We sell camera-support equipment by catalogue to film schools, media departments and small video producers.
They want a handheld three-axis camera gimbal for full-frame DSLRs that their own staff can keep in repair.

1. Volume is 600 a year.
2. It carries up to 3 kg of camera, lens and accessories.
3. The main camera weighs 2 kg and is 170 mm wide. Its lens axis is 47 mm above the base. Lens and hood reach 132 mm ahead of the mount and are 123 mm across. The 1/4-20 UNC socket (ISO 1222) lies under the lens axis, 31 mm behind the mount. The same body must also balance with a 130 g lens.
4. Pan: half a turn each way at 120 degrees/s. Tilt: 90 degrees each way from level at 120 degrees/s. Roll: 60 degrees each way at 60 degrees/s.
5. The operator holds it in two hands, or in one hand from above for low shots. Each holding place is at least 100 mm long. Nothing that turns may strike the hands.
6. The catalogue sheet promises 2,010 g with battery, without camera.
7. It runs for two hours at an average of 12 W from an 11.1 V rechargeable pack that it carries.
8. With the camera off, it fits our case, 550 x 500 x 320 mm inside.
9. It holds a small monitor on a 1/4-20 screw where the operator can see it.
10. It is used indoors, and outdoors in dry weather.
11. School technicians set it up and mend it with ordinary hand tools. A bent frame member must be replaceable without scrapping its neighbours.

**Design reasoning**

**What three kilograms ask of the frame**

I allow 2.3 kg for the gimbal, so the hands hold 5.3 kg, or 52 N. The pan joint carries the camera and everything below it, 4.6 kg or 45 N. The cradle with its load weighs 3.33 kg, 33 N, and hangs ahead of the roll joint. These forces size the joints. The motors should see almost none of them.

**Two hands above a hanging camera**

A single upright grip would be smaller. With the load only 150 mm from the hand, though, 52 N puts 7.8 N m on one wrist. So I use a crossbar with a grip near each end, 493 mm apart, and hang the camera near its middle. A top handle 102 mm above the bar serves low shots. Its front end has a small ball head for the monitor.

The camera sits between two uprights, 189 mm apart inside. A one-sided arm would save two bearings, but 33 N at 100 mm would load a single tilt joint with 3.3 N m. Held on both sides, neither joint takes more than about 18 N while the camera is level.

**Room for the lens to look straight up**

The hood's front corner swings about 136 mm from the tilt axis. With the crossbar 202 mm above that axis, the nearest corner of the pan joint's lower cage is 141 mm away. That leaves 5 mm; at 195 mm the two would touch. Behind, the roll bar lies 127 mm from the tilt axis, and I estimate 8 mm between its clamps and the camera's back, or 4 mm with the camera fully back.

**Driving a balanced load directly**

Gears would give more torque, but their lash would show in the picture each time the correction reverses. A balanced load needs little torque, so each axis has the same bought outrunner at 1:1, 63 x 24 mm, rated 0.15 N m and 0.19 N m peak.

- Tilt: 0.15 N m / 33 N allows the load to be 4.5 mm out of balance.
- Roll: with the yoke it turns 3.87 kg, so 4.0 mm.
- Pan: I estimate 0.1 N m in motion, including the lead's drag.

Speed is no limit. The motor gives 0.19 N m at 0.74 A, or 0.26 N m/A, so 120 degrees/s induces about 0.5 V of the 11.1 V. A gyroscope on the cradle closes the loop, so the joints need no encoders.

**Keeping the weight off the motors**

In pan, an 8 mm steel shaft passes through the motor and hangs by a lock nut from a flanged 5 mm bearing. That bearing carries 45 N along its axis, where I allow a quarter of its 510 N static rating, 128 N. A second bearing below steadies the shaft. With the top handle rolled 60 degrees, 45 N x 0.87 x 181 mm puts 7.1 N m on the shaft, or 165 MPa. Over 53.5 mm that makes 132 N on the upper bearing, 26% of its rating. The limit of a quarter is for load along the axis, so this sideways load is safe.

With the handles level, roll is the hard joint. The cradle's 33 N acts 152 mm ahead of the front bearing, which is 5.0 N m. Over the 41.5 mm between bearings this makes 120 N on the rear one, about a quarter of its rating. The shaft is bored 5 mm, so its section modulus is 43 mm3 and it bends at 117 MPa. The yoke's own weight adds about a tenth to both, and 42CrMo4 takes that easily.

In every joint the shaft lines up the motor, which is only then screwed down through 4.2 mm holes. On the idle side of the tilt axis the axle slides in its bearings, so a frame slightly out of width doesn't preload the motor. The price is that at 60 degrees of roll the tilt motor's own bearings take 28 N along the shaft, which is to be tested.

**Tubes that slide, clamps that hold**

A welded frame would have fewer ways to balance, and one bent arm would scrap it. Tubes in clamps can slide, and a bent one comes out. I use drawn 6061 tube, 25 x 1 mm for the arms and 22 x 1 mm for crossbar, grips and tray. The crossbar sees about 26 N at 180 mm, 4.7 N m, which is only 14 MPa.

Each of the 49 clamps is two like halves, and all but four sit between a pair of plates 32 mm apart. That makes 98 halves per gimbal and 58,800 a year, enough for die casting in A380. There are only two patterns, and draft runs from the slit outward. At 0.4 N m each screw pulls 650 N. With friction of 0.2, a 25 mm tube then holds 2 x 1,300 N x 0.2 x 12.5 mm = 6.5 N m. Held level, the worst twist is on the roll bar, 33 N x 127 mm = 4.2 N m. With the top handle rolled 60 degrees, the tube under it sees 45 N x 0.87 x 202 mm = 7.9 N m. In each case two clamps share it. The handle's own 22 mm tube sees 45 N x 0.87 x 304 mm = 11.9 N m, and its two clamps hold only 11.4 N m. It would slip, so the riser needs a third clamp there, which isn't in the model yet.

The grips hang in two clamps each as well. Bonded to end pieces, a bent grip would take those with it. Only the monitor's plug, at the front of the top handle, is held otherwise: two M3 screws, from above and below, draw the tube onto it. I estimate that closing the 0.3 mm gap takes 100 N of each screw's 650 N.

The plates come in many outlines at modest numbers, so they are laser-cut from 6061-T6 without tooling. They are 1.5 mm thick, 2 mm where the load bends them, and 3 and 5 mm under the camera. Bearing seats are reamed afterwards. All are anodised.

**Setting the balance**

The camera's captive screw slides 40 mm fore and aft. The tray slides sideways on its tube. The uprights let it sink 14 mm or rise 27 mm. The roll bar slides in its cage, and the elbow slides on the pan arm. The elbow has only about 10 mm to go back before it reaches the tube's end, so pan balance at the full 3 kg needs a trial.

**Power and the leads**

Two hours at 12 W from 11.1 V is 2.16 Ah, so I take a 2.2 Ah pack. It is strapped behind the roll motor with the controller, where both help to balance the camera. A slip ring would allow endless pan, but half a turn each way needs only a loop. The lead is 185 mm long between grommet and tie, and needs 148 mm at the worse end. Every lead is held on both sides of each joint it crosses.

A battery lead mended with its wires swapped could burn the controller, so a P-channel MOSFET behind the board's fuse blocks a reversed supply. At 30 milliohms and an average of 1.1 A it costs only 0.04 W.

**Putting it together and mending it**

1. Press in the bearings and build the pan cage on its shaft.
2. Slide the motor onto the shaft, close the hub round motor and bars, then fit the motor's screws, end bearing and lock nut.
3. Add the grips and top handle, then elbow, down tube and roll joint.
4. Build the cradle aside, with both yoke arms plugged on.
5. Close the yoke's corners last, while shaft and axle hold the arms in line.
6. Add battery and leads, balance, and calibrate.

**Check against the brief**

The release of the model that follows waits for your answer on the mass, and for the changes named in this text.

1. Volume: die-cast clamps and untooled plates suit 600 a year.
2. Load of 3 kg: the joints hold by calculation, but the top handle's tube doesn't until it has its third clamp. Rolled 60 degrees on the top handle, I estimate about 140 MPa in the hub plates, against a yield of 240. To be tested.
3. Main camera: fits, 170 mm wide between uprights 189 mm apart. Balance with the 130 g lens: estimated within 0.03 N m, to be tested.
4. Ranges: pan met, half a turn each way at every roll angle, clear of the hands as item 5 shows. Tilt and roll met with the main camera where it balances; a longer lens can't look straight up. Tilted above 60 degrees the hood may brush the slack pan lead, and so may the camera when rolled over 30 degrees with the lens down, so the slack must be led another way before release. Pan has no stop, so the operator must keep count, and one turn too many can tear the lead. A stop between hub and pan cage has still to be designed. Speeds under load: to be tested.
5. Holding: met, with 112 mm of foam and room for the fingers. The yoke's longer side passes nearest, at about 17 degrees of roll. At the foam's height it reaches 187 mm from the pan axis, or 193 mm with the elbow 10 mm back. The foam begins at 228 mm, which leaves 41 or 35 mm at either grip; the controller stays over 50 mm away. Half bars 40 mm shorter would leave about 1 mm, so the yoke would strike the fingers, and with the elbow back the foam as well.
6. Mass: missed. The links add up to about 2.34 kg, some 16% over, the price of metal plates and tubes. Taking out 330 g would need a different frame, which the model doesn't have, so a question to you: can the catalogue sheet say 2.45 kg? That leaves about 100 g for the larger battery and the stronger clamps.
7. Running time: 24.4 Wh / 12 W = 2.03 h, with no reserve. The pack's cut-off and ageing will take it under two hours, so a larger one must be chosen, which adds mass. To be tested.
8. Case, 550 x 500 x 320 mm: met, at 530 x 441 x 273 mm, or 455 mm high with the tray at its lowest.
9. Monitor: met. The ball head's 1/4-20 stud reaches 132 mm above the crossbar and tips forward 90 degrees, so the screen can face back or up.
10. Dry weather: met, with shielded end bearings and a coated frame. Nothing is sealed against rain.
11. Repair: met. A bent frame tube, grips and top handle included, comes out without scrapping its neighbours. The clamps need a torque that an ordinary key can't show, so a preset 0.4 N m driver comes with each gimbal. The hold of the two screws in the monitor's plug is to be tested.

Some limits go into the manual. Without power the axes swing freely. Clamp screws must not pass 0.4 N m, because the band's root yields slightly there. As that is also the working torque, the 1.8 mm band has to be made thicker at its root. The clamps' collars stop 0.2 mm below a 1.5 mm plate's face, so thinner sheet would sit loose.

design.py (build123d, millimetres) builds the pieces and their assembly, and ends with product, the parts list, where each made piece names the folder of its shop programs. Its other words: bodies: what moves as one, the first standing still; joins: how the copies of a body hold; joints: a tree, each at 0 in the pose drawn; holds_by: the pair that keeps a setting, or hand, or load; cables: drawn only; order: each copy with the way it comes from, and how far; show: about six seconds of the product at work; stands: false if it is held, hung or bolted down; mounted: what a wall, door or bench holds; comes_out: pulls right out; carries: the load of its use; yearly: how many are made in a year; spec: the ratings, loads, sizes and flows of such a product; drives: what moves each axis; tools: tool points with their payload. Part 1 of 3:

FILE: design.py
"""Handheld three-axis brushless gimbal for a full-frame DSLR: tubes in two-piece clamps between pairs of plates."""

from collections import defaultdict
from math import cos, hypot, radians, sin, tan

from build123d import *


# Axes
TILT_Z = 107  # tilt and roll axes above the floor
DROP = 202  # crossbar above the roll axis
TILT_Y = -45  # tilt axis ahead of the pan axis, where the pan link balances
ARM_REACH = 127  # tilt axis to roll bar
BAR_TRIM = 2.7  # the roll bar is set this far toward the tilt motor, where the yoke balances
PAN_POSE, ROLL_POSE, TILT_POSE = -3, 2, 10
TRAY_POSE = 6  # the tray is set nose down on its tube

# Stock and screws
PLATE, STOUT, HEAVY = 1.5, 2, 3  # stout and heavy plates where they are bent by the load
EDGE = 4  # screw centre to a plate's edge
GAP = 32  # between the two plates of a cage
HALF = GAP / 2
FACE = HALF + PLATE  # a cage's middle to its outer face
ARM_D, BAR_D, TUBE_WALL = 25, 22, 1
M25, M3, M4, M5 = 2.5, 3, 4, 5
M25_CLEAR, M3_CLEAR, M3_CLOSE = 2.9, 3.4, 3.2
M3_FLOAT = 4.2  # for the screws of a motor or a second bearing, which go in once the shaft has lined it up
KEY_HOLE = 4  # a key reaches the motor's screws through the plate that covers them
M3_CORE, M3_TAPPED, M3_DRILLED = 2.5, 7.5, 9.5  # blind M3 holes
TRIPOD, TRIPOD_PITCH, TRIPOD_CLEAR = 6.35, 1.27, 6.8  # 1/4-20 UNC tripod thread, ISO 1222
TRIPOD_ENTRY = 4.5
LEAD_IN = 0.3

# Two-piece clamps: tube and screw pitch. Both pinch screws are drawn to 0.4 N m, 650 N, and the clamp then holds about 7 N m
CLAMPS = {"Arm": (ARM_D, 31), "Bar": (BAR_D, 29)}
CLAMP_W, CLAMP_BAND, CLAMP_WEB, CLAMP_ROOT, CLAMP_BOSS, CLAMP_DRAFT = 4.8, 1.8, 7.5, 2, 6.2, 1.2  # band and bosses as wide as at the slit
COLLAR_D, COLLAR_HOLE, COLLAR_EDGE = 4.4, 4.7, 0.2  # a collar on each boss locates a half in its plate
PINCH_COLLAR, TAPPED_COLLAR, SPOT_FACE = 1.3, 1, 6  # the collars stop short of the plate's face, so that both screws draw the plate onto their bosses
CLAMP_SLIT, CLAMP_FLARE = 0.8, 10  # the flared seat takes a tube at the top of its tolerance, and the halves still close on one at the bottom
SIDE, BAR_SIDE = (pitch / 2 + EDGE for _, pitch in CLAMPS.values())  # half width of a plate over each kind
ACROSS, ALONG = -90, 0  # a clamp's tube runs along the cage's x, or along its y

# Motor: 5208 gimbal outrunner, 12 slots, 14 poles, hollow shaft
MOTOR_D, MOTOR_H, MOTOR_BASE, MOTOR_BORE, MOTOR_SHAFT = 63, 24, 6.5, 12, 15
BASE_PCD, BELL_PCD, BELL_END = 30, 20, 4
STATOR_D, STATOR_Z, STATOR_H, STATOR_TUBE = 52, 9, 8, 22

# Motor joints
HUB_D, HUB_H, HUB_PILOT, HUB_COUNTERBORE, HUB_SEAT = 28, 6, 1.5, 6, 2.8
MAIN_BORE, MAIN_OD, MAIN_W = 8, 16, 5  # bearing 688
END_BORE, END_OD, END_W, END_FLANGE, END_FLANGE_W = 5, 14, 5, 16, 1  # bearing F605, static rating 510 N
END_RING, END_RACE, END_BALL, END_BALL_PCD = 7.4, 12.2, 2.4, 9.5
END_SEAT, MAIN_SEAT = END_OD - 0.01, MAIN_OD - 0.01  # light presses, M7
RETAINERS = [(-9.5, 0), (9.5, 0)]  # two screw heads hold an end bearing's flange down
HOLDER_D, HOLDER_LIP, HOLDER_MOUTH, HOLDER_PCD = 26, 1, 14, 21
HOLDER_H, HOLDER_PILOT, HOLDER_PILOT_D = MAIN_W + HOLDER_LIP, 1.2, 16
FLANGE_D, FLANGE_H, FLANGE_PCD, FLANGE_PILOT = 24, 3, 18, 1.5
NECK_D, NECK_H, SHOULDER_D, SHOULDER_H = 10, 1.5, 6.5, 2
SLIP, SLIDE, FLAT, FLAT_W, END_FLOAT, PILOT_PLAY = 0.04, 0.01, 0.5, 6, 0.5, 0.3  # shafts slide into their bearings and hubs, g5
HUB_SET, BLOCK_SET = 10, 12  # set screw lengths
NUT_THREAD, RELIEF_D, RELIEF_W = 7.5, 3.8, 1.5
SHAFT_BORE, SHAFT_WEB, UNDERCUT_D, UNDERCUT_W = 5, 5, 4.6, 0.8
STANDOFF_D, STANDOFF_EDGE, POST_H, POST_XY = 5, 0.2, 15, 28
SPACER_D, SPACER_H = 6, 2
ROLL_FACE = HALF + STOUT
PAN_PLATE_Z, CARRIER_Z = FACE + POST_H, ROLL_FACE + SPACER_H  # undersides of the plates that hold the shafts' end bearings
HUB_Z = HALF - MOTOR_H - HUB_H  # the rotor hub's free face, from the cage's middle
FLANGE_OUT = HOLDER_H + NECK_H + FLANGE_H  # a motor cage's face to its shaft's flange face
PAN_STEP, ROLL_STEP = (face + FLANGE_OUT + STOUT + HALF for face in (FACE, ROLL_FACE))  # a motor cage's middle to that of the cage it turns
CAGE_R, TAIL_CLAMPS = 38, (38, 60)  # standoff circle of the tilt cage, and clamps of the roll and tilt cages

# Handle frame
HUB_CLAMPS = (52, 67)
HUB_REACH = HUB_CLAMPS[1] + EDGE
BAR_START, STUB_START = 47, 41
GROMMET_R, GROMMET_ANGLE = 38, 135  # behind the motor on the left, near the middle of the pan arm's swing
GROMMET_HOLE, GROMMET_D, GROMMET_LIP = 9, 12, 1.5  # the pan lead's plug passes the hole
CORNER_X = (-260, 260)  # outer clamps; the yoke's longer side passes inside the grips with room for the fingers
CORNER_SPAN, CORNER_LEG, CORNER_FLOOR = 47.5, 5, -7
GRIP_IN, GRIP_CLAMPS = 13.5, (-23, -38)
GRIP_TUBE, GRIP_TOP = 142, GRIP_CLAMPS[0] + EDGE
FOAM_D, FOAM_L, FOAM_EDGE, LINER_D, LINER_L, FOAM_SQUEEZE = 36, 112, 2, 30, 115, 1.2
LINER_START = 23  # from the tube's upper end, below the corner plates
NOTCH_R, NOTCH_FLOOR, NOTCH_PITCH, NOTCHES = 8, 10.5, 25, 4
GRIP_TURN = (208, 146)  # where the finger notches look
CAP_H, SPIGOT_L, SPIGOT_PLAY, PLUG_SCREW = 2.5, 10, 0.3, 5  # play: room in a drawn tube's bore, which the plug's two screws close
BUNG_H, BUNG_L, BUNG_GRIP = 1, 9, 0.6
SHELF_X, SHELF_SPAN = -140.5, 67
SHELF_SLOT, SHELF_SCREW_Y, SHELF_STRAP_Y = 48, 17, -12  # the monitor's screw goes in from below, behind the bar
RISER_CLAMPS, HANDLE_Z = (120, 142), 102
HANDLE_END = RISER_CLAMPS[1] + 4.5
HANDLE_TUBE, HANDLE_LINER = 157, 33  # the liner's start, from the tube's clamped end
HEAD_D, HEAD_BALL_Z, BALL_D, BALL_NECK = 24, 19, 14, 6

# Pan link
CAGE_CLAMPS = 13
BAR_Y = TILT_Y + ARM_REACH
DOWN_Y = BAR_Y + ROLL_STEP
ELBOW_ARM, ELBOW_DOWN = (-28, 8), (-23, -46)
PAN_ARM_START, PAN_ARM_END = -CAGE_CLAMPS - EDGE, DOWN_Y + 22  # the elbow slides on the pan arm to balance the pan link
NOSE_Y = STANDOFF_D / 2 - PAN_ARM_START  # the pan arm stops on this standoff, which hangs from the upper plate so that the hood passes under it
SHORT_TUBE = 103  # rear stub and down tube
STUB_END = RISER_CLAMPS[1] + EDGE

# Controller and battery, on the carrier behind the roll motor. The flat box swings past the fingers on either grip
BOX_W, BOX_L, BOX_H, BOX_WALL, BOX_R, BOX_DRAFT, BOX_Y = 66, 82, 13, 1.5, 4, 1.5, 92
SHUT_OFF, PORT_PLAY = 4, 1.2  # the ports' edges lean, where the mould's halves shut on each other
BOX_LIFT = 0.5  # the rim stands clear, so that the bosses clamp the board
BOARD_W, BOARD_L, BOARD_T, BOARD_R, BOARD_HOLE = 60, 76, 1.6, 2, 3.2
BOARD_HOLES = [(x, y) for x in (-25, 25) for y in (-33, 33)]
BOSS_D, BOSS_PILOT = 5.8, 2.3
PIN_PITCH, SOCKET_L, SOCKET_H, SOCKET_WALL, SOCKET_DEPTH, SOCKET_OUT = 2.54, 12, 6.2, 1.3, 9, 2.5
PLUG_L, PLUG_H, PLUG_GRIP = 19, 3.6, 0.04
# Ports in the board's edges: pins, place, the way the mouth looks
PORTS = {
    "pan": (3, (13, BOARD_L / 2), 90),
    "roll": (3, (-BOARD_W / 2, -9), 180),
    "tilt": (3, (-BOARD_W / 2, 12), 180),
    "sensor": (4, (BOARD_W / 2, -19), 0),
    "joystick": (5, (-9, BOARD_L / 2), 90),
    "battery": (2, (15.5, -BOARD_L / 2), 270),
}
SWITCH_AT, SWITCH_W, SWITCH_L, SWITCH_H, SWITCH_OUT = (1, -BOARD_L / 2), 12, 7, 6.2, 1
USB_AT, USB_W = (-14, -BOARD_L / 2), 12
BATTERY_L, BATTERY_W, BATTERY_H, BATTERY_Y = 104, 34, 23, -34
PAD_T, STRAP_W, STRAP_T = 4, 20, 1.2

# Yoke
IDLE_X, MOTOR_X = -147, 112
YOKE_BAR_CLAMPS, YOKE_ARM_CLAMPS = (23, 38), (-16, 16)
BAR_SHORT = 14  # the roll bar ends this far from an arm's middle
ARM_START = TAIL_CLAMPS[0] - EDGE
ARM_SPARE = 10  # behind the corners, to open the yoke out for a deeper camera or a lowered tray
AXLE_HEAD_D, AXLE_HEAD_H, AXLE_FLOAT, AXLE_PLAY = 9, 5, 0.5, 0.03
SLEEVE_D, SLEEVE_BORE = 7, 5.2

# Cradle
UPRIGHT_X = (-119, 81)
STRIP_W, STRIP_TOP, STRIP_SLOT = 11, 19, (-28, 14)
TRAY_Z, BRACE_Z = -84, -47
BLOCK_W, BLOCK_SCREW, BLOCK_BAR, BLOCK_WAIST, BLOCK_R = 8, 14, 6, 13, 3.5
TRAY_X, TRAY_PITCH = -10, 13
DECK_X = -5  # the camera plate's slot
LOAD_AT = (-8.5, -0.5, 4)  # where the rated load has its centre of mass once tilt and roll are balanced
TRAY_POST_X, TRAY_POST_Y, TRAY_POST_H = (-28, 28), CLAMPS["Bar"][1] / 2, 15  # from the slot
TRAY_POSTS = [(x, s * TRAY_POST_Y) for x in TRAY_POST_X for s in (-1, 1)]
TRAY_FEET = [(DECK_X + x, y) for x, y in TRAY_POSTS]
DECK_T, DECK_PAD_T, DECK_Y, DECK_LEG, DECK_BAR, DECK_SPINE = 5, 1, (4, 65), 9, 5, 13
DECK_SLOT, DECK_SLOT_W, DECK_LIP = (16, 56), 5.2, 1.2  # the camera's screw slides between these places behind the tube
DECK_Z, COUNTERSINK = HALF + HEAVY + TRAY_POST_H, 6.8  # above the tube
KNOB_D, KNOB_H, KNOB_HOLLOW, KNOB_WEB = 22, 7, 17, 3
SENSOR_AT, SENSOR_W, SENSOR_L, SENSOR_HOLES = (-43, 50), 24, 32, [(-7.5, 11.5), (7.5, 11.5)]
SENSOR_PORT = (4, (0, -SENSOR_L / 2), 270)
SENSOR_ROOM, SENSOR_WALL, SENSOR_PLAY, SENSOR_SINK = 6.6, 2, 0.5, 1.2
TIE_X, TIE_W, TIE_CABLE = -98, 16, (9, -11.5)
MOTOR_LEAD, SENSOR_LEAD = 3, 3.5
LEAD_BEND = 3.5 * MOTOR_LEAD  # radius of the pan lead as it leaves its motor
ZIP_W, ZIP_EYE = 3.6, 3.8
ZIP_PAN_Y, ZIP_BAR_X, ZIP_ARM_Y = 70, (-90, 50), 85  # ties on the pan arm, the roll bar and the right yoke arm
WRAP_D, WRAP_WALL, WRAP_GAP, WRAP_TURNS = 7, 1, 0.8, 5
WRAP_AT, WRAP_SWING, WRAP_BEND, WRAP_ARC = (5, 52, 71), -30, 60, (24, -12)  # the middle of its bend, from the roll cage

# Camera, from the middle of its lens mount
CAMERA_BASE, CAMERA_SOCKET, CAMERA_Y = 47, 31, 21.5
CAMERA_POSE = 2.5
BODY_FRONT, BODY_BACK, BODY_EDGE = 14, 57, 9
BODY_OUTLINE = [(-101, -CAMERA_BASE, 10), (62, -CAMERA_BASE, 10), (62, 14, 100), (58, 42, 11), (0, 48, 100), (-99, 39, 19)]  # x, z, radius
# Sections at a height z: left, right, front, rear, width of the front, how far back the sides begin, corner radius
GRIP_ROWS = [(0.5 - CAMERA_BASE, -99, -62, -13, 30, 19, 15, 8), (-40, -102, -61, -16, 34, 21, 17, 10), (-26, -102, -62, -17, 34, 22, 17, 10),
             (-12, -102, -62, -17, 34, 22, 17, 10), (0, -102, -60, -17, 34, 24, 17, 10), (8, -101, -60, -14, 34, 22, 16, 10), (15, -101, -59, -11, 34, 22, 15, 10),
             (22, -101, -57, -15, 34, 27, 16, 10), (29, -99, -55, -13, 34, 29, 14, 10), (36, -96, -55, -5, 35, 27, 13, 9), (41, -88, -57, 9, 36, 20, 9, 6)]
PRISM_ROWS = [(-44, -28, 28, 6, 50, 32, 12, 7), (-30, -42, 42, 4, 52, 58, 14, 9), (-12, -48, 48, 3, 54, 70, 16, 9), (6, -48, 48, 3, 55, 70, 16, 9),
              (24, -44, 44, 3, 56, 62, 18, 9), (38, -37, 39, 3, 58, 50, 22, 11), (46, -31, 33, -4, 59, 43, 26, 13), (53, -27, 27, -3, 59, 39, 24, 14),
              (60, -23, 23, 2, 58, 34, 20, 13), (65, -19, 19, 11, 56, 27, 16, 11), (68, -13, 13, 24, 53, 17, 9, 7)]
SHUTTER_AT, SHUTTER_SLOPE, MODE_DIAL_AT, MODE_DIAL_LEAN = (-74, -6, 35), 48, (42, 35, 45), 14
LENS_D, LENS_L, GLASS_D, GLASS_Z = 91.5, 88, 68, 76
HOOD_D, HOOD_L, HOOD_WALL = 123, 132, 1.5
HOOD_FLARE = [(LENS_D / 2, 60), (55, 69), (59.5, 82), (61, 100), (HOOD_D / 2, HOOD_L + 2)]
HOOD_PETALS = [(20, 120), (33, 116), (39, 113), (45, 122), (52, 129), (HOOD_D / 2 + 1, HOOD_L)]  # height off the axis, and the rim's reach there

X, Y, Z = Vector(1, 0, 0), Vector(0, 1, 0), Vector(0, 0, 1)
LOW = (Align.CENTER, Align.CENTER, Align.MIN)
HIGH = (Align.CENTER, Align.CENTER, Align.MAX)


def clamp_screws(clamps):
    """Screw centres of clamps given as (kind, x, y, turn): for each, the one on its -x side and then the one on its +x side."""
    return [
        (x + side * CLAMPS[kind][1] / 2 * cos(radians(turn)), y + side * CLAMPS[kind][1] / 2 * sin(radians(turn)))
        for kind, x, y, turn in clamps
        for side in (-1, 1)
    ]


def polar(r, angle):
    return r * cos(radians(angle)), r * sin(radians(angle))


def bolt_circle(pcd):
    return [(pcd / 2 * cos(radians(a)), pcd / 2 * sin(radians(a))) for a in range(45, 360, 90)]


def mirrored(half):
    return [*half, *[(-x, y) for x, y in reversed(half)]]


def quartered(quarter):
    return [(x * c - y * s, x * s + y * c) for c, s in ((1, 0), (0, 1), (-1, 0), (0, -1)) for x, y in quarter]


def rounded(corners, radius):
    with BuildSketch() as outline:
        Polygon(*corners, align=None)
        fillet(outline.vertices(), radius)
    return outline.sketch


# The clamps and standoffs of each cage, in the plane of its plates
HUB = [("Bar", s * r, 0, ACROSS) for s in (-1, 1) for r in HUB_CLAMPS] + [("Arm", 0, s * r, ALONG) for s in (-1, 1) for r in HUB_CLAMPS]
CORNER = [("Bar", 0, 0, ACROSS), ("Bar", CORNER_SPAN, 0, ACROSS)] + [("Bar", GRIP_IN, z, ALONG) for z in GRIP_CLAMPS]
SHELF = [("Bar", s * SHELF_SPAN / 2, 0, ACROSS) for s in (-1, 1)]
RISER_Y = sum(RISER_CLAMPS) / 2
RISER = [(kind, y - RISER_Y, z, ACROSS) for kind, z in (("Arm", 0), ("Bar", HANDLE_Z)) for y in RISER_CLAMPS]
FLANGE_CAGE = [("Arm", 0, s * CAGE_CLAMPS, ALONG) for s in (-1, 1)]
ELBOW = [("Arm", y, 0, ACROSS) for y in ELBOW_ARM] + [("Arm", 0, z, ALONG) for z in ELBOW_DOWN]
TAIL = [("Arm", 0, y, ALONG) for y in TAIL_CLAMPS]
YOKE = [("Arm", x, 0, ACROSS) for x in YOKE_BAR_CLAMPS] + [("Arm", 0, y, ALONG) for y in YOKE_ARM_CLAMPS]
UPRIGHT = [("Bar", 0, TRAY_Z, ACROSS)]
TRAY = [("Bar", TRAY_X + k * TRAY_PITCH, 0, ACROSS) for k in (-1, 0, 1)]
CAGE_STANDOFFS = [(CAGE_R, 0), (0, -CAGE_R), (-CAGE_R, 0)]
POSTS = quartered([(POST_XY, POST_XY)])
GROMMET_AT = polar(GROMMET_R, GROMMET_ANGLE)
TAIL_END, TAIL_WINDOW = TAIL_CLAMPS[1] + EDGE, (0, 46)
BASE_WINDOWS, BASE_WINDOW_D = quartered([(21, 0)]), 17


# Tubes


def tube(d, length):
    with BuildPart() as part:
        with BuildSketch():
            Circle(d / 2)
            Circle(d / 2 - TUBE_WALL, mode=Mode.SUBTRACT)
        extrude(amount=length)
        chamfer(part.edges().filter_by(GeomType.CIRCLE), LEAD_IN)
    return part.part


def make_half_bar():
    return tube(BAR_D, CORNER_X[1] + EDGE - BAR_START)


def make_grip_tube():
    return tube(BAR_D, GRIP_TUBE)


def make_handle_tube():
    """Two holes near its front end, for the plug's screws."""
    with BuildPart() as part:
        add(tube(BAR_D, HANDLE_TUBE))
        with BuildSketch(Plane.YZ):
            with Locations((0, HANDLE_TUBE - PLUG_SCREW)):
                Circle(M3_CLOSE / 2)
        extrude(amount=BAR_D, both=True, mode=Mode.SUBTRACT)
    return part.part


def make_tray_tube():
    return tube(BAR_D, UPRIGHT_X[1] - UPRIGHT_X[0] + STRIP_W)


def make_front_stub():
    return tube(ARM_D, HUB_REACH - STUB_START)


def make_short_tube():
    return tube(ARM_D, SHORT_TUBE)


def make_pan_arm():
    return tube(ARM_D, PAN_ARM_END - PAN_ARM_START)


def make_roll_bar():
    return tube(ARM_D, MOTOR_X - IDLE_X - 2 * BAR_SHORT)


def make_yoke_arm():
    return tube(ARM_D, ARM_REACH + YOKE_ARM_CLAMPS[1] + EDGE + ARM_SPARE - ARM_START)


# Clamps: two like die-cast halves, each a band between two round bosses; the tube runs along y. The -x boss is tapped: it takes a short screw
# from its own plate, and a pinch screw, which comes across the slit through the other half's plain boss


def clamp_seat(kind):
    """The tube's room in a half, flared toward the slit."""
    r, flare = CLAMPS[kind][0] / 2, radians(CLAMP_FLARE)
    with BuildPart() as seat:
        with BuildSketch(Plane.XZ):
            Circle(r)
            Polygon(*mirrored([(r / cos(flare), 0), (r * cos(flare), r * sin(flare))]), align=None)
        extrude(amount=GAP, both=True)
    return seat.part


def clamp_casting(kind):
    tube_d, pitch = CLAMPS[kind]
    slit = Plane.XY.offset(CLAMP_SLIT / 2)
    with BuildPart() as part:
        with BuildSketch(Plane.XZ) as band:
            Circle(tube_d / 2 + CLAMP_BAND)
            Rectangle(pitch, 2 * CLAMP_WEB)
            fillet([v for v in band.vertices() if abs(abs(v.Y) - CLAMP_WEB) < 0.01 and abs(v.X) < pitch / 2 - 0.01], CLAMP_ROOT)
        extrude(amount=CLAMP_W, both=True)
        with BuildSketch(slit):
            Rectangle(pitch + CLAMP_BOSS, CLAMP_W)
        extrude(amount=HALF, taper=CLAMP_DRAFT, mode=Mode.INTERSECT)
        with BuildSketch(slit):
            with GridLocations(pitch, 0, 2, 1):
                Circle(CLAMP_BOSS / 2)
        extrude(amount=HALF - CLAMP_SLIT / 2, taper=CLAMP_DRAFT)
        for side, height in ((-1, TAPPED_COLLAR), (1, PINCH_COLLAR)):
            with Locations((side * pitch / 2, 0, HALF)):
                Cylinder(COLLAR_D / 2, height, align=LOW)
            chamfer(part.edges(Select.LAST).filter_by(GeomType.CIRCLE).sort_by(Axis.Z)[-1], COLLAR_EDGE)
        add(clamp_seat(kind), mode=Mode.SUBTRACT)
    return part.part


def clamp(kind):
    pitch = CLAMPS[kind][1]
    with BuildPart() as part:
        add(clamp_casting(kind))
        for side, d in ((-1, M3), (1, M3_CLOSE)):
            with Locations((side * pitch / 2, 0, 0)):
                Hole(d / 2)
    return part.part


def make_arm_clamp():
    return clamp("Arm")


def make_bar_clamp():
    return clamp("Bar")


# Plates


def hub_plate(windows_at, window_d):
    """The four-armed plate with its clamp holes."""
    corner, window = POST_XY + 5, 32
    waist = HUB_CLAMPS[0] - EDGE
    with BuildPart() as part:
        with BuildSketch():
            add(rounded(quartered([(waist, -SIDE), (HUB_REACH, -SIDE), (HUB_REACH, SIDE), (waist, SIDE), (corner, corner)]), EDGE))
            with PolarLocations(HUB_REACH - 6 - window / 2, 4):
                RectangleRounded(window, 21, 4, mode=Mode.SUBTRACT)
            with Locations(*windows_at):
                Circle(window_d / 2, mode=Mode.SUBTRACT)
        extrude(amount=PLATE)
        with Locations(*clamp_screws(HUB)):
            Hole(COLLAR_HOLE / 2)
    return part.part


def make_hub_top_plate():
    with BuildPart() as part:
        add(hub_plate(BASE_WINDOWS, BASE_WINDOW_D))
        Hole(HOLDER_MOUTH / 2)
        with Locations(*POSTS):
            Hole(M3_CLEAR / 2)
        with Locations(*bolt_circle(BASE_PCD)):
            Hole(M3_FLOAT / 2)
    return part.part


def make_hub_bottom_plate():
    """Three corners have a round window; the fourth holds the pan lead's grommet."""
    with BuildPart() as part:
        add(hub_plate(quartered([(-20, -20)])[:3], 22))
        Hole(HOLDER_PILOT_D / 2)
        with Locations(GROMMET_AT):
            Hole(GROMMET_HOLE / 2)
        with Locations(*bolt_circle(HOLDER_PCD)):
            Hole(M25_CLEAR / 2)
    return part.part


def end_plate(outline):
    """The plate with a shaft's end bearing. It floats on its four screws until the shaft has placed it."""
    with BuildPart() as part:
        extrude(outline, amount=PLATE)
        Hole(END_SEAT / 2)
        with Locations(*RETAINERS):
            Hole(M25 / 2)
        with Locations(*bolt_circle(BASE_PCD)):
            Hole(KEY_HOLE / 2)
        with Locations(*POSTS):
            Hole(M3_FLOAT / 2)
    return part.part


def make_pan_bearing_plate():
    size = 2 * (POST_XY + EDGE)
    with BuildSketch() as outline:
        RectangleRounded(size, size, EDGE)
        with PolarLocations(0, 4):
            add(rounded([(18, 0), (POST_XY, -17), (POST_XY, 17)], 2), mode=Mode.SUBTRACT)
    return end_plate(outline.sketch)


def make_corner_plate():
    leg, inner = CORNER_LEG, CORNER_SPAN + CORNER_LEG
    foot, heel = GRIP_CLAMPS[1] - EDGE, GRIP_IN + CLAMPS["Bar"][1] / 2 + EDGE
    corners = [(-leg, BAR_SIDE), (-leg, foot), (heel, foot), (heel, -BAR_SIDE), (inner, -BAR_SIDE), (inner, BAR_SIDE)]
    corners += [(inner - 2 * leg, BAR_SIDE), (inner - 2 * leg, CORNER_FLOOR), (leg, CORNER_FLOOR), (leg, BAR_SIDE)]
    with BuildPart() as part:
        with BuildSketch() as outline:
            Polygon(*corners, align=None)
            inside = [v for v in outline.vertices() if v.Y == CORNER_FLOOR or (v.X, v.Y) == (heel, -BAR_SIDE)]
            outside = [v for v in outline.vertices() if v not in inside]
            fillet(outside, EDGE + 0.5)
            fillet([v for v in outline.vertices() if any(v.distance(w) < 0.1 for w in inside)], 1)
            with Locations((GRIP_IN, -25.5)):
                RectangleRounded(19, 23, 5, mode=Mode.SUBTRACT)
        extrude(amount=PLATE)
        with Locations(*clamp_screws(CORNER)):
            Hole(COLLAR_HOLE / 2)
    return part.part


def make_accessory_plate():
    half = SHELF_SPAN / 2 + EDGE + 1
    with BuildPart() as part:
        with BuildSketch():
            add(rounded(mirrored([(half, -BAR_SIDE), (half, SHELF_SCREW_Y + TRIPOD_CLEAR)]), EDGE))
            with Locations((0, SHELF_SCREW_Y)):
                SlotOverall(SHELF_SLOT, TRIPOD_CLEAR, mode=Mode.SUBTRACT)  # for a monitor's 1/4-20 screw
            with Locations((0, SHELF_STRAP_Y)):
                SlotOverall(SHELF_SLOT, 5, mode=Mode.SUBTRACT)  # for a strap
            RectangleRounded(SHELF_SLOT, 11, 4, mode=Mode.SUBTRACT)
        extrude(amount=PLATE)
        with Locations(*clamp_screws(SHELF)):
            Hole(COLLAR_HOLE / 2)
    return part.part


def make_riser_plate():
    half = RISER_CLAMPS[1] - RISER_Y + CORNER_LEG
    with BuildPart() as part:
        with BuildSketch():
            add(rounded(mirrored([(half, -SIDE), (half, HANDLE_Z + BAR_SIDE)]), EDGE))
            with Locations((0, 0), (0, HANDLE_Z)):
                RectangleRounded(18, 21, 6, mode=Mode.SUBTRACT)  # only between the clamps' screws
        extrude(amount=STOUT)
        with Locations(*[(x, y, STOUT) for x, y in clamp_screws(RISER)]):
            CounterBoreHole(COLLAR_HOLE / 2, SPOT_FACE / 2, STOUT - PLATE)  # spot-faced, for the same screws as the hub
    return part.part


def flange_plate(corners, standoffs):
    with BuildPart() as part:
        extrude(rounded(corners, EDGE), amount=STOUT)
        Hole((MAIN_BORE + PILOT_PLAY) / 2)
        with Locations(*clamp_screws(FLANGE_CAGE)):
            Hole(COLLAR_HOLE / 2)
        with Locations(*bolt_circle(FLANGE_PCD), *standoffs):
            Hole(M3_CLEAR / 2)
    return part.part


def make_pan_cage_plate():
    end = CAGE_CLAMPS + EDGE
    return flange_plate(mirrored([(SIDE, -end), (SIDE, end), (4, NOSE_Y + EDGE)]), [(0, NOSE_Y)])


def make_bar_cage_plate():
    end = CAGE_CLAMPS + EDGE
    return flange_plate(mirrored([(SIDE, -end), (SIDE, end)]), [])


def make_elbow_plate():
    front, foot = ELBOW_ARM[0] - EDGE, ELBOW_DOWN[1] - EDGE
    with BuildPart() as part:
        with BuildSketch():
            add(rounded([(front, SIDE), (front, -SIDE), (-SIDE, ELBOW_DOWN[0] - 10), (-SIDE, foot), (SIDE, foot), (SIDE, 0), (ELBOW_ARM[1] + EDGE, SIDE)], EDGE))
            with Locations((-9, 0)):
                RectangleRounded(30, 23, 5, mode=Mode.SUBTRACT)
            with Locations((0, -32.5)):
                RectangleRounded(21, 25, 5, mode=Mode.SUBTRACT)
        extrude(amount=PLATE)
        with Locations(*clamp_screws(ELBOW)):
            Hole(COLLAR_HOLE / 2)
    return part.part


def motor_cage_plate(windows_at, window_d):
    """A disc with a lug for each standoff, and a tail for two clamps."""
    disc = MOTOR_D / 2 + 1
    with BuildPart() as part:
        with BuildSketch() as outline:
            Circle(disc)
            for x, y in CAGE_STANDOFFS:
                SlotCenterPoint((x * 0.8, y * 0.8), (x, y), 2 * EDGE)
            add(rounded(mirrored([(SIDE, 0), (SIDE, TAIL_END)]), EDGE))
            fillet([v for v in outline.vertices() if abs(hypot(v.X, v.Y) - disc) < 0.01 and abs(v.Y) > 1], 3)
            with Locations(TAIL_WINDOW):
                RectangleRounded(21, 24, 4, mode=Mode.SUBTRACT)
            with Locations(*windows_at):
                Circle(window_d / 2, mode=Mode.SUBTRACT)
        extrude(amount=PLATE)
        Hole(HOLDER_PILOT_D / 2)
        with Locations(*clamp_screws(TAIL)):
            Hole(COLLAR_HOLE / 2)
        with Locations(*CAGE_STANDOFFS):
            Hole(M3_CLEAR / 2)
    return part.part


def make_bearing_plate():
    with BuildPart() as part:
        add(motor_cage_plate([(21.5 * cos(radians(a)), 21.5 * sin(radians(a))) for a in range(0, 360, 60)], 15))
        with Locations(*bolt_circle(HOLDER_PCD)):
            Hole(M25_CLEAR / 2)
    return part.part


def make_tilt_motor_plate():
    with BuildPart() as part:
        add(motor_cage_plate(BASE_WINDOWS, BASE_WINDOW_D))
        with Locations(*bolt_circle(BASE_PCD)):
            Hole(M3_FLOAT / 2)
    return part.part


def roll_cage_plate(windows_at, window_d):
    """Stout, with a standoff at each corner: the whole load overhangs this cage"""
    post = POST_XY + EDGE
    with BuildPart() as part:
        with BuildSketch():
            add(rounded(mirrored([(post, -post), (post, post), (SIDE, TAIL_CLAMPS[0] + EDGE), (SIDE, TAIL_END)]), EDGE))
            with Locations((0, sum(TAIL_CLAMPS) / 2)):
                RectangleRounded(21, 22, 4, mode=Mode.SUBTRACT)
            with Locations(*windows_at):
                Circle(window_d / 2, mode=Mode.SUBTRACT)
        extrude(amount=STOUT)
        Hole(HOLDER_PILOT_D / 2)
        with Locations(*clamp_screws(TAIL)):
            Hole(COLLAR_HOLE / 2)
        with Locations(*POSTS):
            Hole(M3_CLEAR / 2)
    return part.part


def make_roll_bearing_plate():
    with BuildPart() as part:
        add(roll_cage_plate([(-21.5, 0), (0, -21.5), (21.5, 0)], 15))
        with Locations(*bolt_circle(HOLDER_PCD)):
            Hole(M25_CLEAR / 2)
    return part.part


def make_roll_motor_plate():
    with BuildPart() as part:
        add(roll_cage_plate(BASE_WINDOWS, BASE_WINDOW_D))
        with Locations(*bolt_circle(BASE_PCD)):
            Hole(M3_FLOAT / 2)
    return part.part


def strap_slots():
    return [(0, BATTERY_Y + s * (BATTERY_W + STRAP_T) / 2) for s in (-1, 1)]


def make_carrier_plate():
    half, foot, top = BOX_W / 2, BATTERY_Y - BATTERY_W / 2 - 7, BOX_Y + BOX_L / 2
    with BuildPart() as part:
        with BuildSketch(mode=Mode.PRIVATE) as outline:
            add(rounded(mirrored([(STRAP_W / 2 + 7, foot), (half, -POST_XY - EDGE), (half, top)]), BOX_R))
            with Locations((0, BOX_Y)), GridLocations(15, 0, 3, 1):
                SlotOverall(68, 11, rotation=90, mode=Mode.SUBTRACT)  # air for the drivers
            with GridLocations(45, 0, 2, 1):
                SlotOverall(34, 12, rotation=90, mode=Mode.SUBTRACT)
            with Locations((0, 38)):
                RectangleRounded(42, 28, 6, mode=Mode.SUBTRACT)
            with Locations((0, BATTERY_Y)):
                RectangleRounded(26, 18, 6, mode=Mode.SUBTRACT)
            with Locations(*strap_slots()):
                SlotOverall(STRAP_W + 4, 3, mode=Mode.SUBTRACT)
        add(end_plate(outline.sketch))
        with Locations(*[(x, BOX_Y + y) for x, y in BOARD_HOLES]):
            Hole(M3_CLEAR / 2)
    return part.part


def make_yoke_corner_plate():
    front, rear, inner = YOKE_ARM_CLAMPS[0] - EDGE, YOKE_ARM_CLAMPS[1] + EDGE, YOKE_BAR_CLAMPS[1] + EDGE
    with BuildPart() as part:
        with BuildSketch():
            add(rounded([(-SIDE, front), (inner, front), (inner, rear), (-SIDE, rear)], EDGE))
            RectangleRounded(23, 30, 5, mode=Mode.SUBTRACT)
            with Locations((27.5, 0)):
                RectangleRounded(19, 22, 5, mode=Mode.SUBTRACT)
        extrude(amount=PLATE)
        with Locations(*clamp_screws(YOKE)):
            Hole(COLLAR_HOLE / 2)
    return part.part


def make_idle_plate():
    with BuildPart() as part:
        with BuildSketch():
            add(rounded(mirrored([(6, -11), (SIDE, 6), (SIDE, TAIL_END)]), EDGE))
            with Locations((0, 37)):
                RectangleRounded(22, 42, 6, mode=Mode.SUBTRACT)
        extrude(amount=PLATE)
        Hole(END_SEAT / 2)
        with Locations(*clamp_screws(TAIL)):
            Hole(COLLAR_HOLE / 2)
    return part.part


def make_upright_strip():
    foot = TRAY_Z - BAR_SIDE
    with BuildPart() as part:
        with BuildSketch() as outline:
            with Locations((0, (STRIP_TOP + foot) / 2)):
                Rectangle(STRIP_W, STRIP_TOP - foot)
            fillet(outline.vertices().group_by(Axis.Y)[-1], 5)
            fillet(outline.vertices().group_by(Axis.Y)[0], 2)
            SlotCenterPoint((0, sum(STRIP_SLOT) / 2), (0, STRIP_SLOT[1]), M3_CLEAR, mode=Mode.SUBTRACT)
        extrude(amount=STOUT)
        with Locations(*clamp_screws(UPRIGHT)):
            Hole(COLLAR_HOLE / 2)
        with Locations((0, BRACE_Z)):
            Hole(M3_CLEAR / 2)
    return part.part


def make_tray_foot_plate():
    with BuildPart() as part:
        with BuildSketch():
            with Locations((TRAY_X, 0)):
                RectangleRounded(2 * (TRAY_PITCH + EDGE), 2 * BAR_SIDE, EDGE)
                RectangleRounded(24, 21, 5, mode=Mode.SUBTRACT)
        extrude(amount=PLATE)
        with Locations(*clamp_screws(TRAY)):
            Hole(COLLAR_HOLE / 2)
    return part.part


def make_tray_plate():
    """The posts stand in line with the clamps' screws, either side of the tube"""
    left, right = TRAY_POST_X
    with BuildPart() as part:
        with BuildSketch():
            with Locations((DECK_X, 0)):
                RectangleRounded(right - left + 2 * EDGE, 2 * SIDE, EDGE)
                RectangleRounded(right - left - 2, 19, 5, mode=Mode.SUBTRACT)
        extrude(amount=HEAVY)
        with Locations(*clamp_screws(TRAY)):
            Hole(COLLAR_HOLE / 2)
        with Locations(*TRAY_FEET):
            Hole(M3_CLEAR / 2)
    return part.part


def sensor_screws():
    return [(SENSOR_AT[0] + x, SENSOR_AT[1] + y) for x, y in SENSOR_HOLES]


def deck_outline():
    """A frame round the screw's slot. Two legs reach forward to the posts, either side of the lens, and a wing carries the sensor"""
    (front, rear), (left, right), leg = DECK_Y, TRAY_POST_X, DECK_LEG / 2
    toe, knee = -TRAY_POST_Y - leg, TRAY_POST_Y + leg
    wing, wing_y = sensor_screws()[0]
    under = 2 * wing_y - rear
    corners = [(left - leg, toe), (left + leg, toe), (left + leg, front), (right - leg, front), (right - leg, toe), (right + leg, toe), (right + leg, knee),
               (right - leg + DECK_BAR, 2 * knee), (right - leg + DECK_BAR, rear), (wing - EDGE, rear), (wing - EDGE, under),
               (left + leg - DECK_BAR, under), (left + leg - DECK_BAR, 2 * knee), (left - leg, knee)]
    with BuildSketch() as outline:
        add(rounded(corners, 3))
        for inner, outer in ((-DECK_SPINE / 2, left + leg), (DECK_SPINE / 2, right - leg)):
            with Locations(((inner + outer) / 2, (front + rear) / 2 + 1.5)):
                RectangleRounded(abs(outer - inner), rear - front - 2 * DECK_BAR - 3, 5, mode=Mode.SUBTRACT)
    return outline.sketch


def deck_slot(width):
    with BuildSketch() as slot:
        SlotCenterPoint((0, sum(DECK_SLOT) / 2), (0, DECK_SLOT[1]), width)
    return slot.sketch


def make_camera_plate():
    """The thumb screw is wound in through the slot's tapped front end. The lip then keeps it, and its thread sinks into the relief above."""
    with BuildPart() as part:
        extrude(deck_outline(), amount=DECK_T)
        extrude(deck_slot(DECK_SLOT_W), amount=DECK_T, mode=Mode.SUBTRACT)
        with BuildSketch(Plane.XY.offset(DECK_LIP)):
            add(deck_slot(TRIPOD_CLEAR))
        extrude(amount=DECK_T, mode=Mode.SUBTRACT)
        with Locations((0, DECK_SLOT[0])):
            Hole(TRIPOD / 2)
        with Locations(*[(x, y, DECK_T) for x, y in TRAY_POSTS]):
            CounterSinkHole(M3_CLEAR / 2, COUNTERSINK / 2, counter_sink_angle=90)
        with Locations(*sensor_screws()):
            Hole(M3 / 2)
    return part.part


def make_camera_pad():
    (front, rear), (left, right) = DECK_Y, TRAY_POST_X
    with BuildPart() as part:
        with BuildSketch():
            add(deck_outline())
            with Locations(((left + right) / 2, (front + rear) / 2)):
                Rectangle(right - left - DECK_LEG + 2 * DECK_BAR - 1, rear - front - 2, mode=Mode.INTERSECT)
            add(deck_slot(TRIPOD_CLEAR), mode=Mode.SUBTRACT)
            with Locations(*TRAY_POSTS):
                Circle(COUNTERSINK / 2, mode=Mode.SUBTRACT)  # a key reaches the screws
        extrude(amount=DECK_PAD_T)
    return part.part


def make_battery_pad():
    with BuildPart() as part:
        with BuildSketch():
            RectangleRounded(40, BATTERY_W - 4, 3)
        extrude(amount=PAD_T)
    return part.part


# Turned and milled pieces


def turned(profile):
    """A solid of revolution about z from (radius, z) corners."""
    with BuildPart() as part:
        with BuildSketch(Plane.XZ):
            Polygon(*profile, align=None)
        revolve(axis=Axis.Z)
    return part.part


def blind_m3():
    """An M3 hole that enters at z = 0 and runs down, with its drill's point."""
    tip = M3_CORE / 2 / tan(radians(59))
    return turned([(0, 0), (M3 / 2, 0), (M3 / 2, -M3_TAPPED), (M3_CORE / 2, -M3_TAPPED), (M3_CORE / 2, -M3_DRILLED), (0, -M3_DRILLED - tip)])


def standoff(length):
    with BuildPart() as part:
        Cylinder(STANDOFF_D / 2, length, align=LOW)
        chamfer(part.edges().filter_by(GeomType.CIRCLE), STANDOFF_EDGE)
        if length < 2 * M3_DRILLED:
            Hole(M3 / 2)
        else:
            with Locations(Pos(0, 0, length), Rot(180, 0, 0)):
                add(blind_m3(), mode=Mode.SUBTRACT)
    return part.part


def make_cage_standoff():
    return standoff(GAP)


def make_bearing_post():
    return standoff(POST_H)


def make_tray_post():
    return standoff(TRAY_POST_H)


def make_bearing_holder():
    """Its face z = 0 lies on the plate, with its pilot in the plate's reamed hole. The bearing is pressed in from outside, against the lip."""
    r, seat, mouth, pilot = HOLDER_D / 2, MAIN_SEAT / 2, HOLDER_MOUTH / 2, (HOLDER_PILOT_D - SLIP) / 2
    with BuildPart() as part:
        add(turned([(mouth, -HOLDER_PILOT), (pilot - LEAD_IN, -HOLDER_PILOT), (pilot, LEAD_IN - HOLDER_PILOT), (pilot, 0), (r - LEAD_IN, 0), (r, LEAD_IN),
                    (r, HOLDER_H - LEAD_IN), (r - LEAD_IN, HOLDER_H), (seat + LEAD_IN, HOLDER_H), (seat, HOLDER_H - LEAD_IN), (seat, HOLDER_LIP), (mouth, HOLDER_LIP)]))
        with Locations(*bolt_circle(HOLDER_PCD)):
            Hole(M25 / 2)
    return part.part


def make_rotor_hub():
    """Its pilot, above z = HUB_H, enters the motor's hollow shaft."""
    r, bore, pilot, top = HUB_D / 2, MAIN_BORE / 2, (MOTOR_BORE - SLIP) / 2, HUB_H + HUB_PILOT
    with BuildPart() as part:
        add(turned([(bore + LEAD_IN, 0), (r - LEAD_IN, 0), (r, LEAD_IN), (r, HUB_H - LEAD_IN), (r - LEAD_IN, HUB_H), (pilot, HUB_H),
                    (pilot, top - LEAD_IN), (pilot - LEAD_IN, top), (bore + LEAD_IN, top), (bore, top - LEAD_IN), (bore, LEAD_IN)]))
        with Locations(Rot(180, 0, 0)), Locations(*bolt_circle(BELL_PCD)):
            CounterBoreHole(M3_CLEAR / 2, HUB_COUNTERBORE / 2, HUB_H - HUB_SEAT)
        with BuildSketch(Plane.YZ):
            with Locations((0, HUB_H / 2)):
                Circle(M3 / 2)
        extrude(amount=r, mode=Mode.SUBTRACT)
    return part.part


SHAFT_NECK = FLANGE_H + NECK_H - END_FLOAT


def shaft_heights(face, end_plate_z):
    """From a flange shaft's flange face: the flat, the step, the end bearing's shoulder, the thread's start and its end."""
    flange_z = face + FLANGE_OUT
    shoulder = flange_z + end_plate_z + PLATE + END_FLANGE_W - END_W
    nut = shoulder + END_W + 0.5
    return flange_z + HUB_Z + HUB_H / 2, shoulder - SHOULDER_H, shoulder, nut, nut + NUT_THREAD


# Each shaft's heights, and its flange's holes as they lie to the flat
PAN_SHAFT = shaft_heights(FACE, PAN_PLATE_Z), quartered([(FLANGE_PCD / 2, 0)])
ROLL_SHAFT = shaft_heights(ROLL_FACE, CARRIER_Z), bolt_circle(FLANGE_PCD)


def flange_shaft(heights, holes):
    """A 688 behind the flange, an F605 and a lock nut at the far end."""
    flat, step, shoulder, nut, end = heights
    flange, pilot, body, end_seat = FLANGE_D / 2, MAIN_BORE / 2, (MAIN_BORE - SLIDE) / 2, (END_BORE - SLIDE) / 2
    undercut, relief = shoulder + UNDERCUT_W, nut - RELIEF_W
    with BuildPart() as part:
        add(turned([(0, -FLANGE_PILOT), (pilot - LEAD_IN, -FLANGE_PILOT), (pilot, LEAD_IN - FLANGE_PILOT), (pilot, 0),
                    (flange - LEAD_IN, 0), (flange, LEAD_IN), (flange, FLANGE_H - LEAD_IN), (flange - LEAD_IN, FLANGE_H),
                    (NECK_D / 2, FLANGE_H), (NECK_D / 2, SHAFT_NECK), (body, SHAFT_NECK),
                    (body, step - 1), (SHOULDER_D / 2, step), (SHOULDER_D / 2, shoulder),
                    (UNDERCUT_D / 2, shoulder), (UNDERCUT_D / 2, undercut), (end_seat, undercut),
                    (end_seat, relief - LEAD_IN), (end_seat - LEAD_IN, relief), (RELIEF_D / 2, relief), (RELIEF_D / 2, nut),
                    (M5 / 2, nut), (M5 / 2, end - 0.5), (M5 / 2 - 0.5, end), (0, end)]))
        with Locations((MAIN_BORE / 2 - FLAT + 1, 0, flat)):
            Box(2, MAIN_BORE, FLAT_W, mode=Mode.SUBTRACT)
        with Locations(*holes):
            Hole(M3 / 2)
        with Locations((0, 0, shoulder - SHAFT_WEB)):
            Cylinder(SHAFT_BORE / 2, shoulder, align=HIGH, mode=Mode.SUBTRACT)
    return part.part


def make_flange_shaft():
    return flange_shaft(*PAN_SHAFT)


def make_roll_shaft():
    return flange_shaft(*ROLL_SHAFT)


# Heights on the tilt shaft, from its end in the pivot block
TILT_SHAFT_X = UPRIGHT_X[1] - BLOCK_W / 2 - 1
TILT_FLATS = (UPRIGHT_X[1] - TILT_SHAFT_X, MOTOR_X + HUB_Z + HUB_H / 2 - TILT_SHAFT_X)
TILT_COLLAR = (TILT_FLATS[0] + BLOCK_W / 2, MOTOR_X - FACE - HOLDER_H - END_FLOAT - TILT_SHAFT_X)
TILT_SHAFT_L, TILT_SHAFT_BORE = TILT_FLATS[1] + 6, 4


def make_tilt_shaft():
    """Its collar stops on the pivot block, and keeps the 688 from walking out of its holder."""
    with BuildPart() as part:
        Cylinder((MAIN_BORE - SLIDE) / 2, TILT_SHAFT_L, align=LOW)
        chamfer(part.edges().filter_by(GeomType.CIRCLE), 0.5)
        with Locations((0, 0, TILT_COLLAR[0])):
            Cylinder(NECK_D / 2, TILT_COLLAR[1] - TILT_COLLAR[0], align=LOW)
        Hole(TILT_SHAFT_BORE / 2)
        with Locations(*[(MAIN_BORE / 2 - FLAT + 1, 0, z) for z in TILT_FLATS]):
            Box(2, MAIN_BORE, FLAT_W, mode=Mode.SUBTRACT)
    return part.part


# Heights on the idle axle, from its end in the pivot block
AXLE_X = UPRIGHT_X[0] + BLOCK_W / 2 + 1
AXLE_FLAT = AXLE_X - UPRIGHT_X[0]
AXLE_L = AXLE_X - (IDLE_X - FACE - END_FLANGE_W - AXLE_FLOAT)


def make_idle_axle():
    """It slides in its two bearings, so that the frame does not preload the tilt motor."""
    r, head, under = (END_BORE - AXLE_PLAY) / 2, AXLE_HEAD_D / 2, AXLE_L + SHOULDER_H
    top = under + AXLE_HEAD_H
    with BuildPart() as part:
        add(turned([(0, 0), (r - 0.5, 0), (r, 0.5), (r, AXLE_L), (SHOULDER_D / 2, AXLE_L), (SHOULDER_D / 2, under),
                    (head - 0.5, under), (head, under + 0.5), (head, top - 0.5), (head - 0.5, top), (0, top)]))
        with Locations((END_BORE / 2 - FLAT + 1, 0, AXLE_FLAT)):
            Box(2, END_BORE, FLAT_W, mode=Mode.SUBTRACT)
    return part.part


SLEEVE_L = UPRIGHT_X[0] - BLOCK_W / 2 - (IDLE_X + FACE + END_FLANGE_W) - AXLE_FLOAT


def make_axle_sleeve():
    """Between pivot block and inner bearing, which it keeps from walking out of its plate."""
    return ring(SLEEVE_BORE, SLEEVE_D, SLEEVE_L)


BLOCK_H = 2 * BLOCK_SCREW + BLOCK_BAR
BLOCK_HOLES = (-BLOCK_SCREW, 0, BLOCK_SCREW)

def pivot_block(bore):
    """Three bars between the strips of an upright; z is the tilt axis, and the set screw comes from +y."""
    with BuildPart() as part:
        with BuildSketch():
            Rectangle(GAP, BLOCK_H)
            with GridLocations(GAP + BLOCK_WAIST, BLOCK_SCREW, 2, 2):
                RectangleRounded(GAP, BLOCK_SCREW - BLOCK_BAR, BLOCK_R, mode=Mode.SUBTRACT)
        extrude(amount=BLOCK_W / 2, both=True)
        with Locations(Pos(0, 0, BLOCK_W / 2), Pos(0, 0, -BLOCK_W / 2) * Rot(180, 0, 0)):
            CounterSinkHole(bore / 2, bore / 2 + LEAD_IN, counter_sink_angle=90)
        with Locations(*[Pos(s * HALF, y) * Rot(0, s * 90, 0) for s in (-1, 1) for y in BLOCK_HOLES]):
            add(blind_m3(), mode=Mode.SUBTRACT)
        with BuildSketch(Plane.XZ):
            Circle(M4 / 2)
        extrude(amount=-BLOCK_H / 2, mode=Mode.SUBTRACT)
    return part.part


def make_drive_block():
    return pivot_block(MAIN_BORE)


def make_idle_block():
    return pivot_block(END_BORE)


SPIGOT_D = BAR_D - 2 * TUBE_WALL - SPIGOT_PLAY
SPIGOT_BORE = 10


def tube_cap_profile():
    r, spigot = BAR_D / 2, SPIGOT_D / 2
    return [(0, 0), (SPIGOT_BORE / 2, 0), (SPIGOT_BORE / 2, -SPIGOT_L), (spigot - 0.5, -SPIGOT_L), (spigot, 0.5 - SPIGOT_L),
            (spigot, 0), (r, 0), (r, CAP_H - 0.5), (r - 0.5, CAP_H)]


STUD_L, STUD_RELIEF_D, STUD_RELIEF_W = 7, 4.7, 2


def tripod_stud(z, length, relief):
    r, neck = TRIPOD / 2, STUD_RELIEF_D / 2
    return [(neck, z), (neck, z + relief), (r, z + relief), (r, z + length - 0.7), (r - 0.7, z + length), (0, z + length)]


def make_handle_plug():
    """Two screws draw the handle's tube onto its spigot."""
    with BuildPart() as part:
        add(turned([*tube_cap_profile(), *tripod_stud(CAP_H, STUD_L, STUD_RELIEF_W)]))
        with BuildSketch(Plane.YZ):
            with Locations((0, -PLUG_SCREW)):
                Circle(M3 / 2)
        extrude(amount=BAR_D, both=True, mode=Mode.SUBTRACT)
    return part.part


THUMB_RELIEF = DECK_T + DECK_PAD_T  # the neck slides in the camera plate's slot
THUMB_L, THUMB_DROP = THUMB_RELIEF + TRIPOD_ENTRY, THUMB_RELIEF - DECK_LIP


def make_thumb_screw():
    r, hollow = KNOB_D / 2, KNOB_HOLLOW / 2
    return turned([(0, -KNOB_WEB), (hollow, -KNOB_WEB), (hollow, -KNOB_H), (r - 0.5, -KNOB_H), (r, 0.5 - KNOB_H), (r, -0.5), (r - 0.5, 0),
                   *tripod_stud(0, THUMB_L, THUMB_RELIEF)])


# Grips: a soft sleeve whose finger notches lay the firmer liner bare


def make_grip_liner():
    with BuildPart() as part:
        Cylinder(LINER_D / 2, LINER_L, align=LOW)
        Hole((BAR_D - FOAM_SQUEEZE) / 2)
    return part.part


def notch_heights():
    return [FOAM_L / 2 + (k - (NOTCHES - 1) / 2) * NOTCH_PITCH for k in range(NOTCHES)]


def make_grip_sleeve():
    with BuildPart() as part:
        Cylinder(FOAM_D / 2, FOAM_L, align=LOW)
        fillet(part.edges().filter_by(GeomType.CIRCLE), FOAM_EDGE)
        Hole((LINER_D - FOAM_SQUEEZE) / 2)
        with BuildSketch(Plane.XZ):
            with Locations(*[(NOTCH_FLOOR + NOTCH_R, z) for z in notch_heights()]):
                Circle(NOTCH_R)
        extrude(amount=FOAM_D, both=True, mode=Mode.SUBTRACT)
    return part.part


# Electronics


def socket_width(pins):
    return pins * PIN_PITCH + 2 * SOCKET_WALL


def circuit_board(width, length, holes):
    with BuildPart() as part:
        with BuildSketch():
            RectangleRounded(width, length, BOARD_R)
        extrude(amount=BOARD_T)
        with Locations(*holes):
            Hole(BOARD_HOLE / 2)
    return part.part


def make_controller_board():
    return circuit_board(BOARD_W, BOARD_L, BOARD_HOLES)


def make_sensor_board():
    return circuit_board(SENSOR_W, SENSOR_L, SENSOR_HOLES)


def cover_body(inset):
    with BuildPart() as part:
        with BuildSketch():
            RectangleRounded(BOX_W - 2 * inset, BOX_L - 2 * inset, BOX_R - inset)
        extrude(amount=BOX_H - inset, taper=BOX_DRAFT)
        fillet(part.edges().group_by(Axis.Z)[-1], 2 * BOX_WALL - inset)
    return part.part


BOARD_TOP = SPACER_H + BOARD_T - BOX_LIFT  # above the cover's rim


def cover_ports():
    """The notches in the cover's rim, for the sockets, the switch and the USB plug."""
    ports = [(at, way, socket_width(pins)) for pins, at, way in PORTS.values()] + [(SWITCH_AT, 270, SWITCH_W), (USB_AT, 270, USB_W)]
    with BuildPart() as notches:
        for at, way, width in ports:
            out = Vector(cos(radians(way)), sin(radians(way)), 0)
            with BuildSketch(Plane(at, Z.cross(out), out)) as mouth:
                Trapezoid(width + 2 * PORT_PLAY, BOARD_TOP + SOCKET_H + 0.7, 90 - SHUT_OFF, align=(Align.CENTER, Align.MIN))
                fillet(mouth.vertices().group_by(Axis.Y)[-1], 1)
            extrude(amount=5)
    return notches.part


def make_controller_cover():
    ceiling = BOX_H - BOX_WALL
    with BuildPart() as part:
        add(cover_body(0))
        add(cover_body(BOX_WALL), mode=Mode.SUBTRACT)
        with BuildSketch(Plane.XY.offset(ceiling)):
            with Locations(*BOARD_HOLES):
                Circle(BOSS_D / 2)
        extrude(amount=BOARD_TOP - ceiling, taper=1)
        fillet([e for e in part.edges(Select.LAST).filter_by(GeomType.CIRCLE) if abs(e.arc_center.Z - ceiling) < 0.01 and e.is_closed], 0.4)
        with BuildSketch(Plane.XY.offset(BOARD_TOP)):
            with Locations(*BOARD_HOLES):
                Circle(BOSS_PILOT / 2 + 0.05)
        extrude(amount=BOX_H - 0.6 * BOX_WALL - BOARD_TOP, taper=0.5, mode=Mode.SUBTRACT)
        fillet(part.edges(Select.LAST).filter_by(GeomType.CIRCLE).group_by(Axis.Z)[-1], 0.4)
        add(cover_ports(), mode=Mode.SUBTRACT)
        with BuildSketch(Plane.XY.offset(ceiling - 0.5)):
            with GridLocations(0, 7, 1, 7):
                SlotOverall(34, 2.4)  # vents
        extrude(amount=BOX_WALL + 1, taper=3, mode=Mode.SUBTRACT)
    return part.part


SENSOR_TOP = SPACER_H + BOARD_T + SENSOR_ROOM + SENSOR_WALL


def make_sensor_cover():
    width, length = SENSOR_W + 2 * SENSOR_PLAY, SENSOR_L + 2 * SENSOR_PLAY
    board_top = SPACER_H + BOARD_T
    with BuildPart() as part:
        with BuildSketch(Plane.XY.offset(BOX_LIFT)):
            RectangleRounded(width + 2 * SENSOR_WALL, length + 2 * SENSOR_WALL, BOARD_R + SENSOR_WALL)
        extrude(amount=SENSOR_TOP - BOX_LIFT)
        fillet(part.edges().group_by(Axis.Z)[-1], 1)
        with BuildSketch():
            RectangleRounded(width, length, BOARD_R)
            with Locations((0, -length / 2)):
                Rectangle(socket_width(4) + 1, 6)
        extrude(amount=SENSOR_TOP - SENSOR_WALL, mode=Mode.SUBTRACT)
        with BuildSketch(Plane.XY.offset(board_top)):
            with Locations(*SENSOR_HOLES):
                Circle(3.4)
        extrude(amount=SENSOR_ROOM)
        with Locations(*[(x, y, SENSOR_TOP) for x, y in SENSOR_HOLES]):
            CounterBoreHole(M3_CLEAR / 2, 3.1, SENSOR_SINK)
    return part.part


# Bought parts


def plug_section(pins, grip=0):
    """A plug's outline with its polarising key."""
    with BuildSketch(Plane.YZ) as section:
        with Locations((0, SOCKET_H / 2)):
            Rectangle(pins * PIN_PITCH + grip, PLUG_H + grip)
            with Locations((PIN_PITCH / 2, PLUG_H / 2)):
                Rectangle(1.2, 1.2)
    return section.sketch


def make_socket(pins):
    """Shrouded right-angle header, 2.54 mm pitch; its mouth is at x = 0."""
    with BuildPart() as part:
        Box(SOCKET_L, socket_width(pins), SOCKET_H, align=(Align.MAX, Align.CENTER, Align.MIN))
        extrude(plug_section(pins), amount=-SOCKET_DEPTH, mode=Mode.SUBTRACT)
    return part.part


def make_plug(pins):
    with BuildPart() as part:
        extrude(plug_section(pins, PLUG_GRIP), amount=PLUG_L)
    return part.part


def make_power_switch():
    with BuildPart() as part:
        Box(SWITCH_L, SWITCH_W, SWITCH_H, align=(Align.MAX, Align.CENTER, Align.MIN))
        with Locations((0, 2, SWITCH_H / 2)):
            Box(7, 4, 3.5, align=(Align.MIN, Align.CENTER, Align.CENTER))
    return part.part


def make_spacer():
    with BuildPart() as part:
        Cylinder(SPACER_D / 2, SPACER_H, align=LOW)
        Hole(BOARD_HOLE / 2)
    return part.part


def make_tube_bung(d):
    """Ribbed plastic plug for a tube's open end; its flange lies on z = 0."""
    r, rib = d / 2, (d + BUNG_GRIP) / 2 - TUBE_WALL
    ribs = [corner for z in (-BUNG_L, 3 - BUNG_L, 6 - BUNG_L) for corner in ((rib - 1, z), (rib, z + 1), (rib, z + 2), (rib - 1, z + 2))]
    return turned([(0, 0), (rib - 2, 0), (rib - 2, -BUNG_L), *ribs, (rib - 1, 0), (r, 0), (r - 0.5, BUNG_H), (0, BUNG_H)])


def make_grommet():
    """It lies in a plate from z = 0, and grips the pan lead."""
    bore, neck, r, top = MOTOR_LEAD / 2, GROMMET_HOLE / 2, GROMMET_D / 2, PLATE + GROMMET_LIP
    return turned([(bore, -GROMMET_LIP), (r - 1, -GROMMET_LIP), (r, 0), (neck, 0), (neck, PLATE), (r, PLATE), (r - 1, top), (bore, top)])


def make_battery():
    with BuildPart() as part:
        Box(BATTERY_L, BATTERY_W, BATTERY_H, align=LOW)
        fillet(part.edges(), 3)
    return part.part


def make_battery_strap():
    """Round the battery, through the carrier's slots and along its far face, z = 0."""
    height = PLATE + PAD_T + BATTERY_H
    with BuildPart() as part:
        with BuildSketch(Plane.YZ):
            with Locations((0, height / 2)):
                loop = Rectangle(BATTERY_W + 2 * STRAP_T, height + 2 * STRAP_T)
                fillet(loop.vertices().group_by(Axis.Y)[-1], 3 + STRAP_T)
        extrude(amount=STRAP_W / 2, both=True)
        with BuildSketch(Plane.YZ):
            with Locations((0, height / 2)):
                loop = Rectangle(BATTERY_W, height)
                fillet(loop.vertices().group_by(Axis.Y)[-1], 3)
        extrude(amount=STRAP_W, both=True, mode=Mode.SUBTRACT)
    return part.part


def tie(tube_d, width, cable_at, room):
    """A band round a tube along x, with an eye for a lead."""
    with BuildPart() as part:
        for more, mode in ((STRAP_T, Mode.ADD), (0, Mode.SUBTRACT)):
            with BuildSketch(Plane.YZ):
                Circle(tube_d / 2 + more)
                with Locations(cable_at):
                    Circle(room / 2 + more)
            extrude(amount=width / 2, both=True, mode=mode)
    return part.part


def make_cable_strap():
    return tie(BAR_D, TIE_W, TIE_CABLE, SENSOR_LEAD + 6)


def eye_height(d):
    """From the middle of a tube or standoff to that of the lead which is tied on it."""
    return (d + ZIP_EYE) / 2 - 0.1


def make_cable_tie(d):
    return tie(d, ZIP_W, (0, -eye_height(d)), ZIP_EYE)
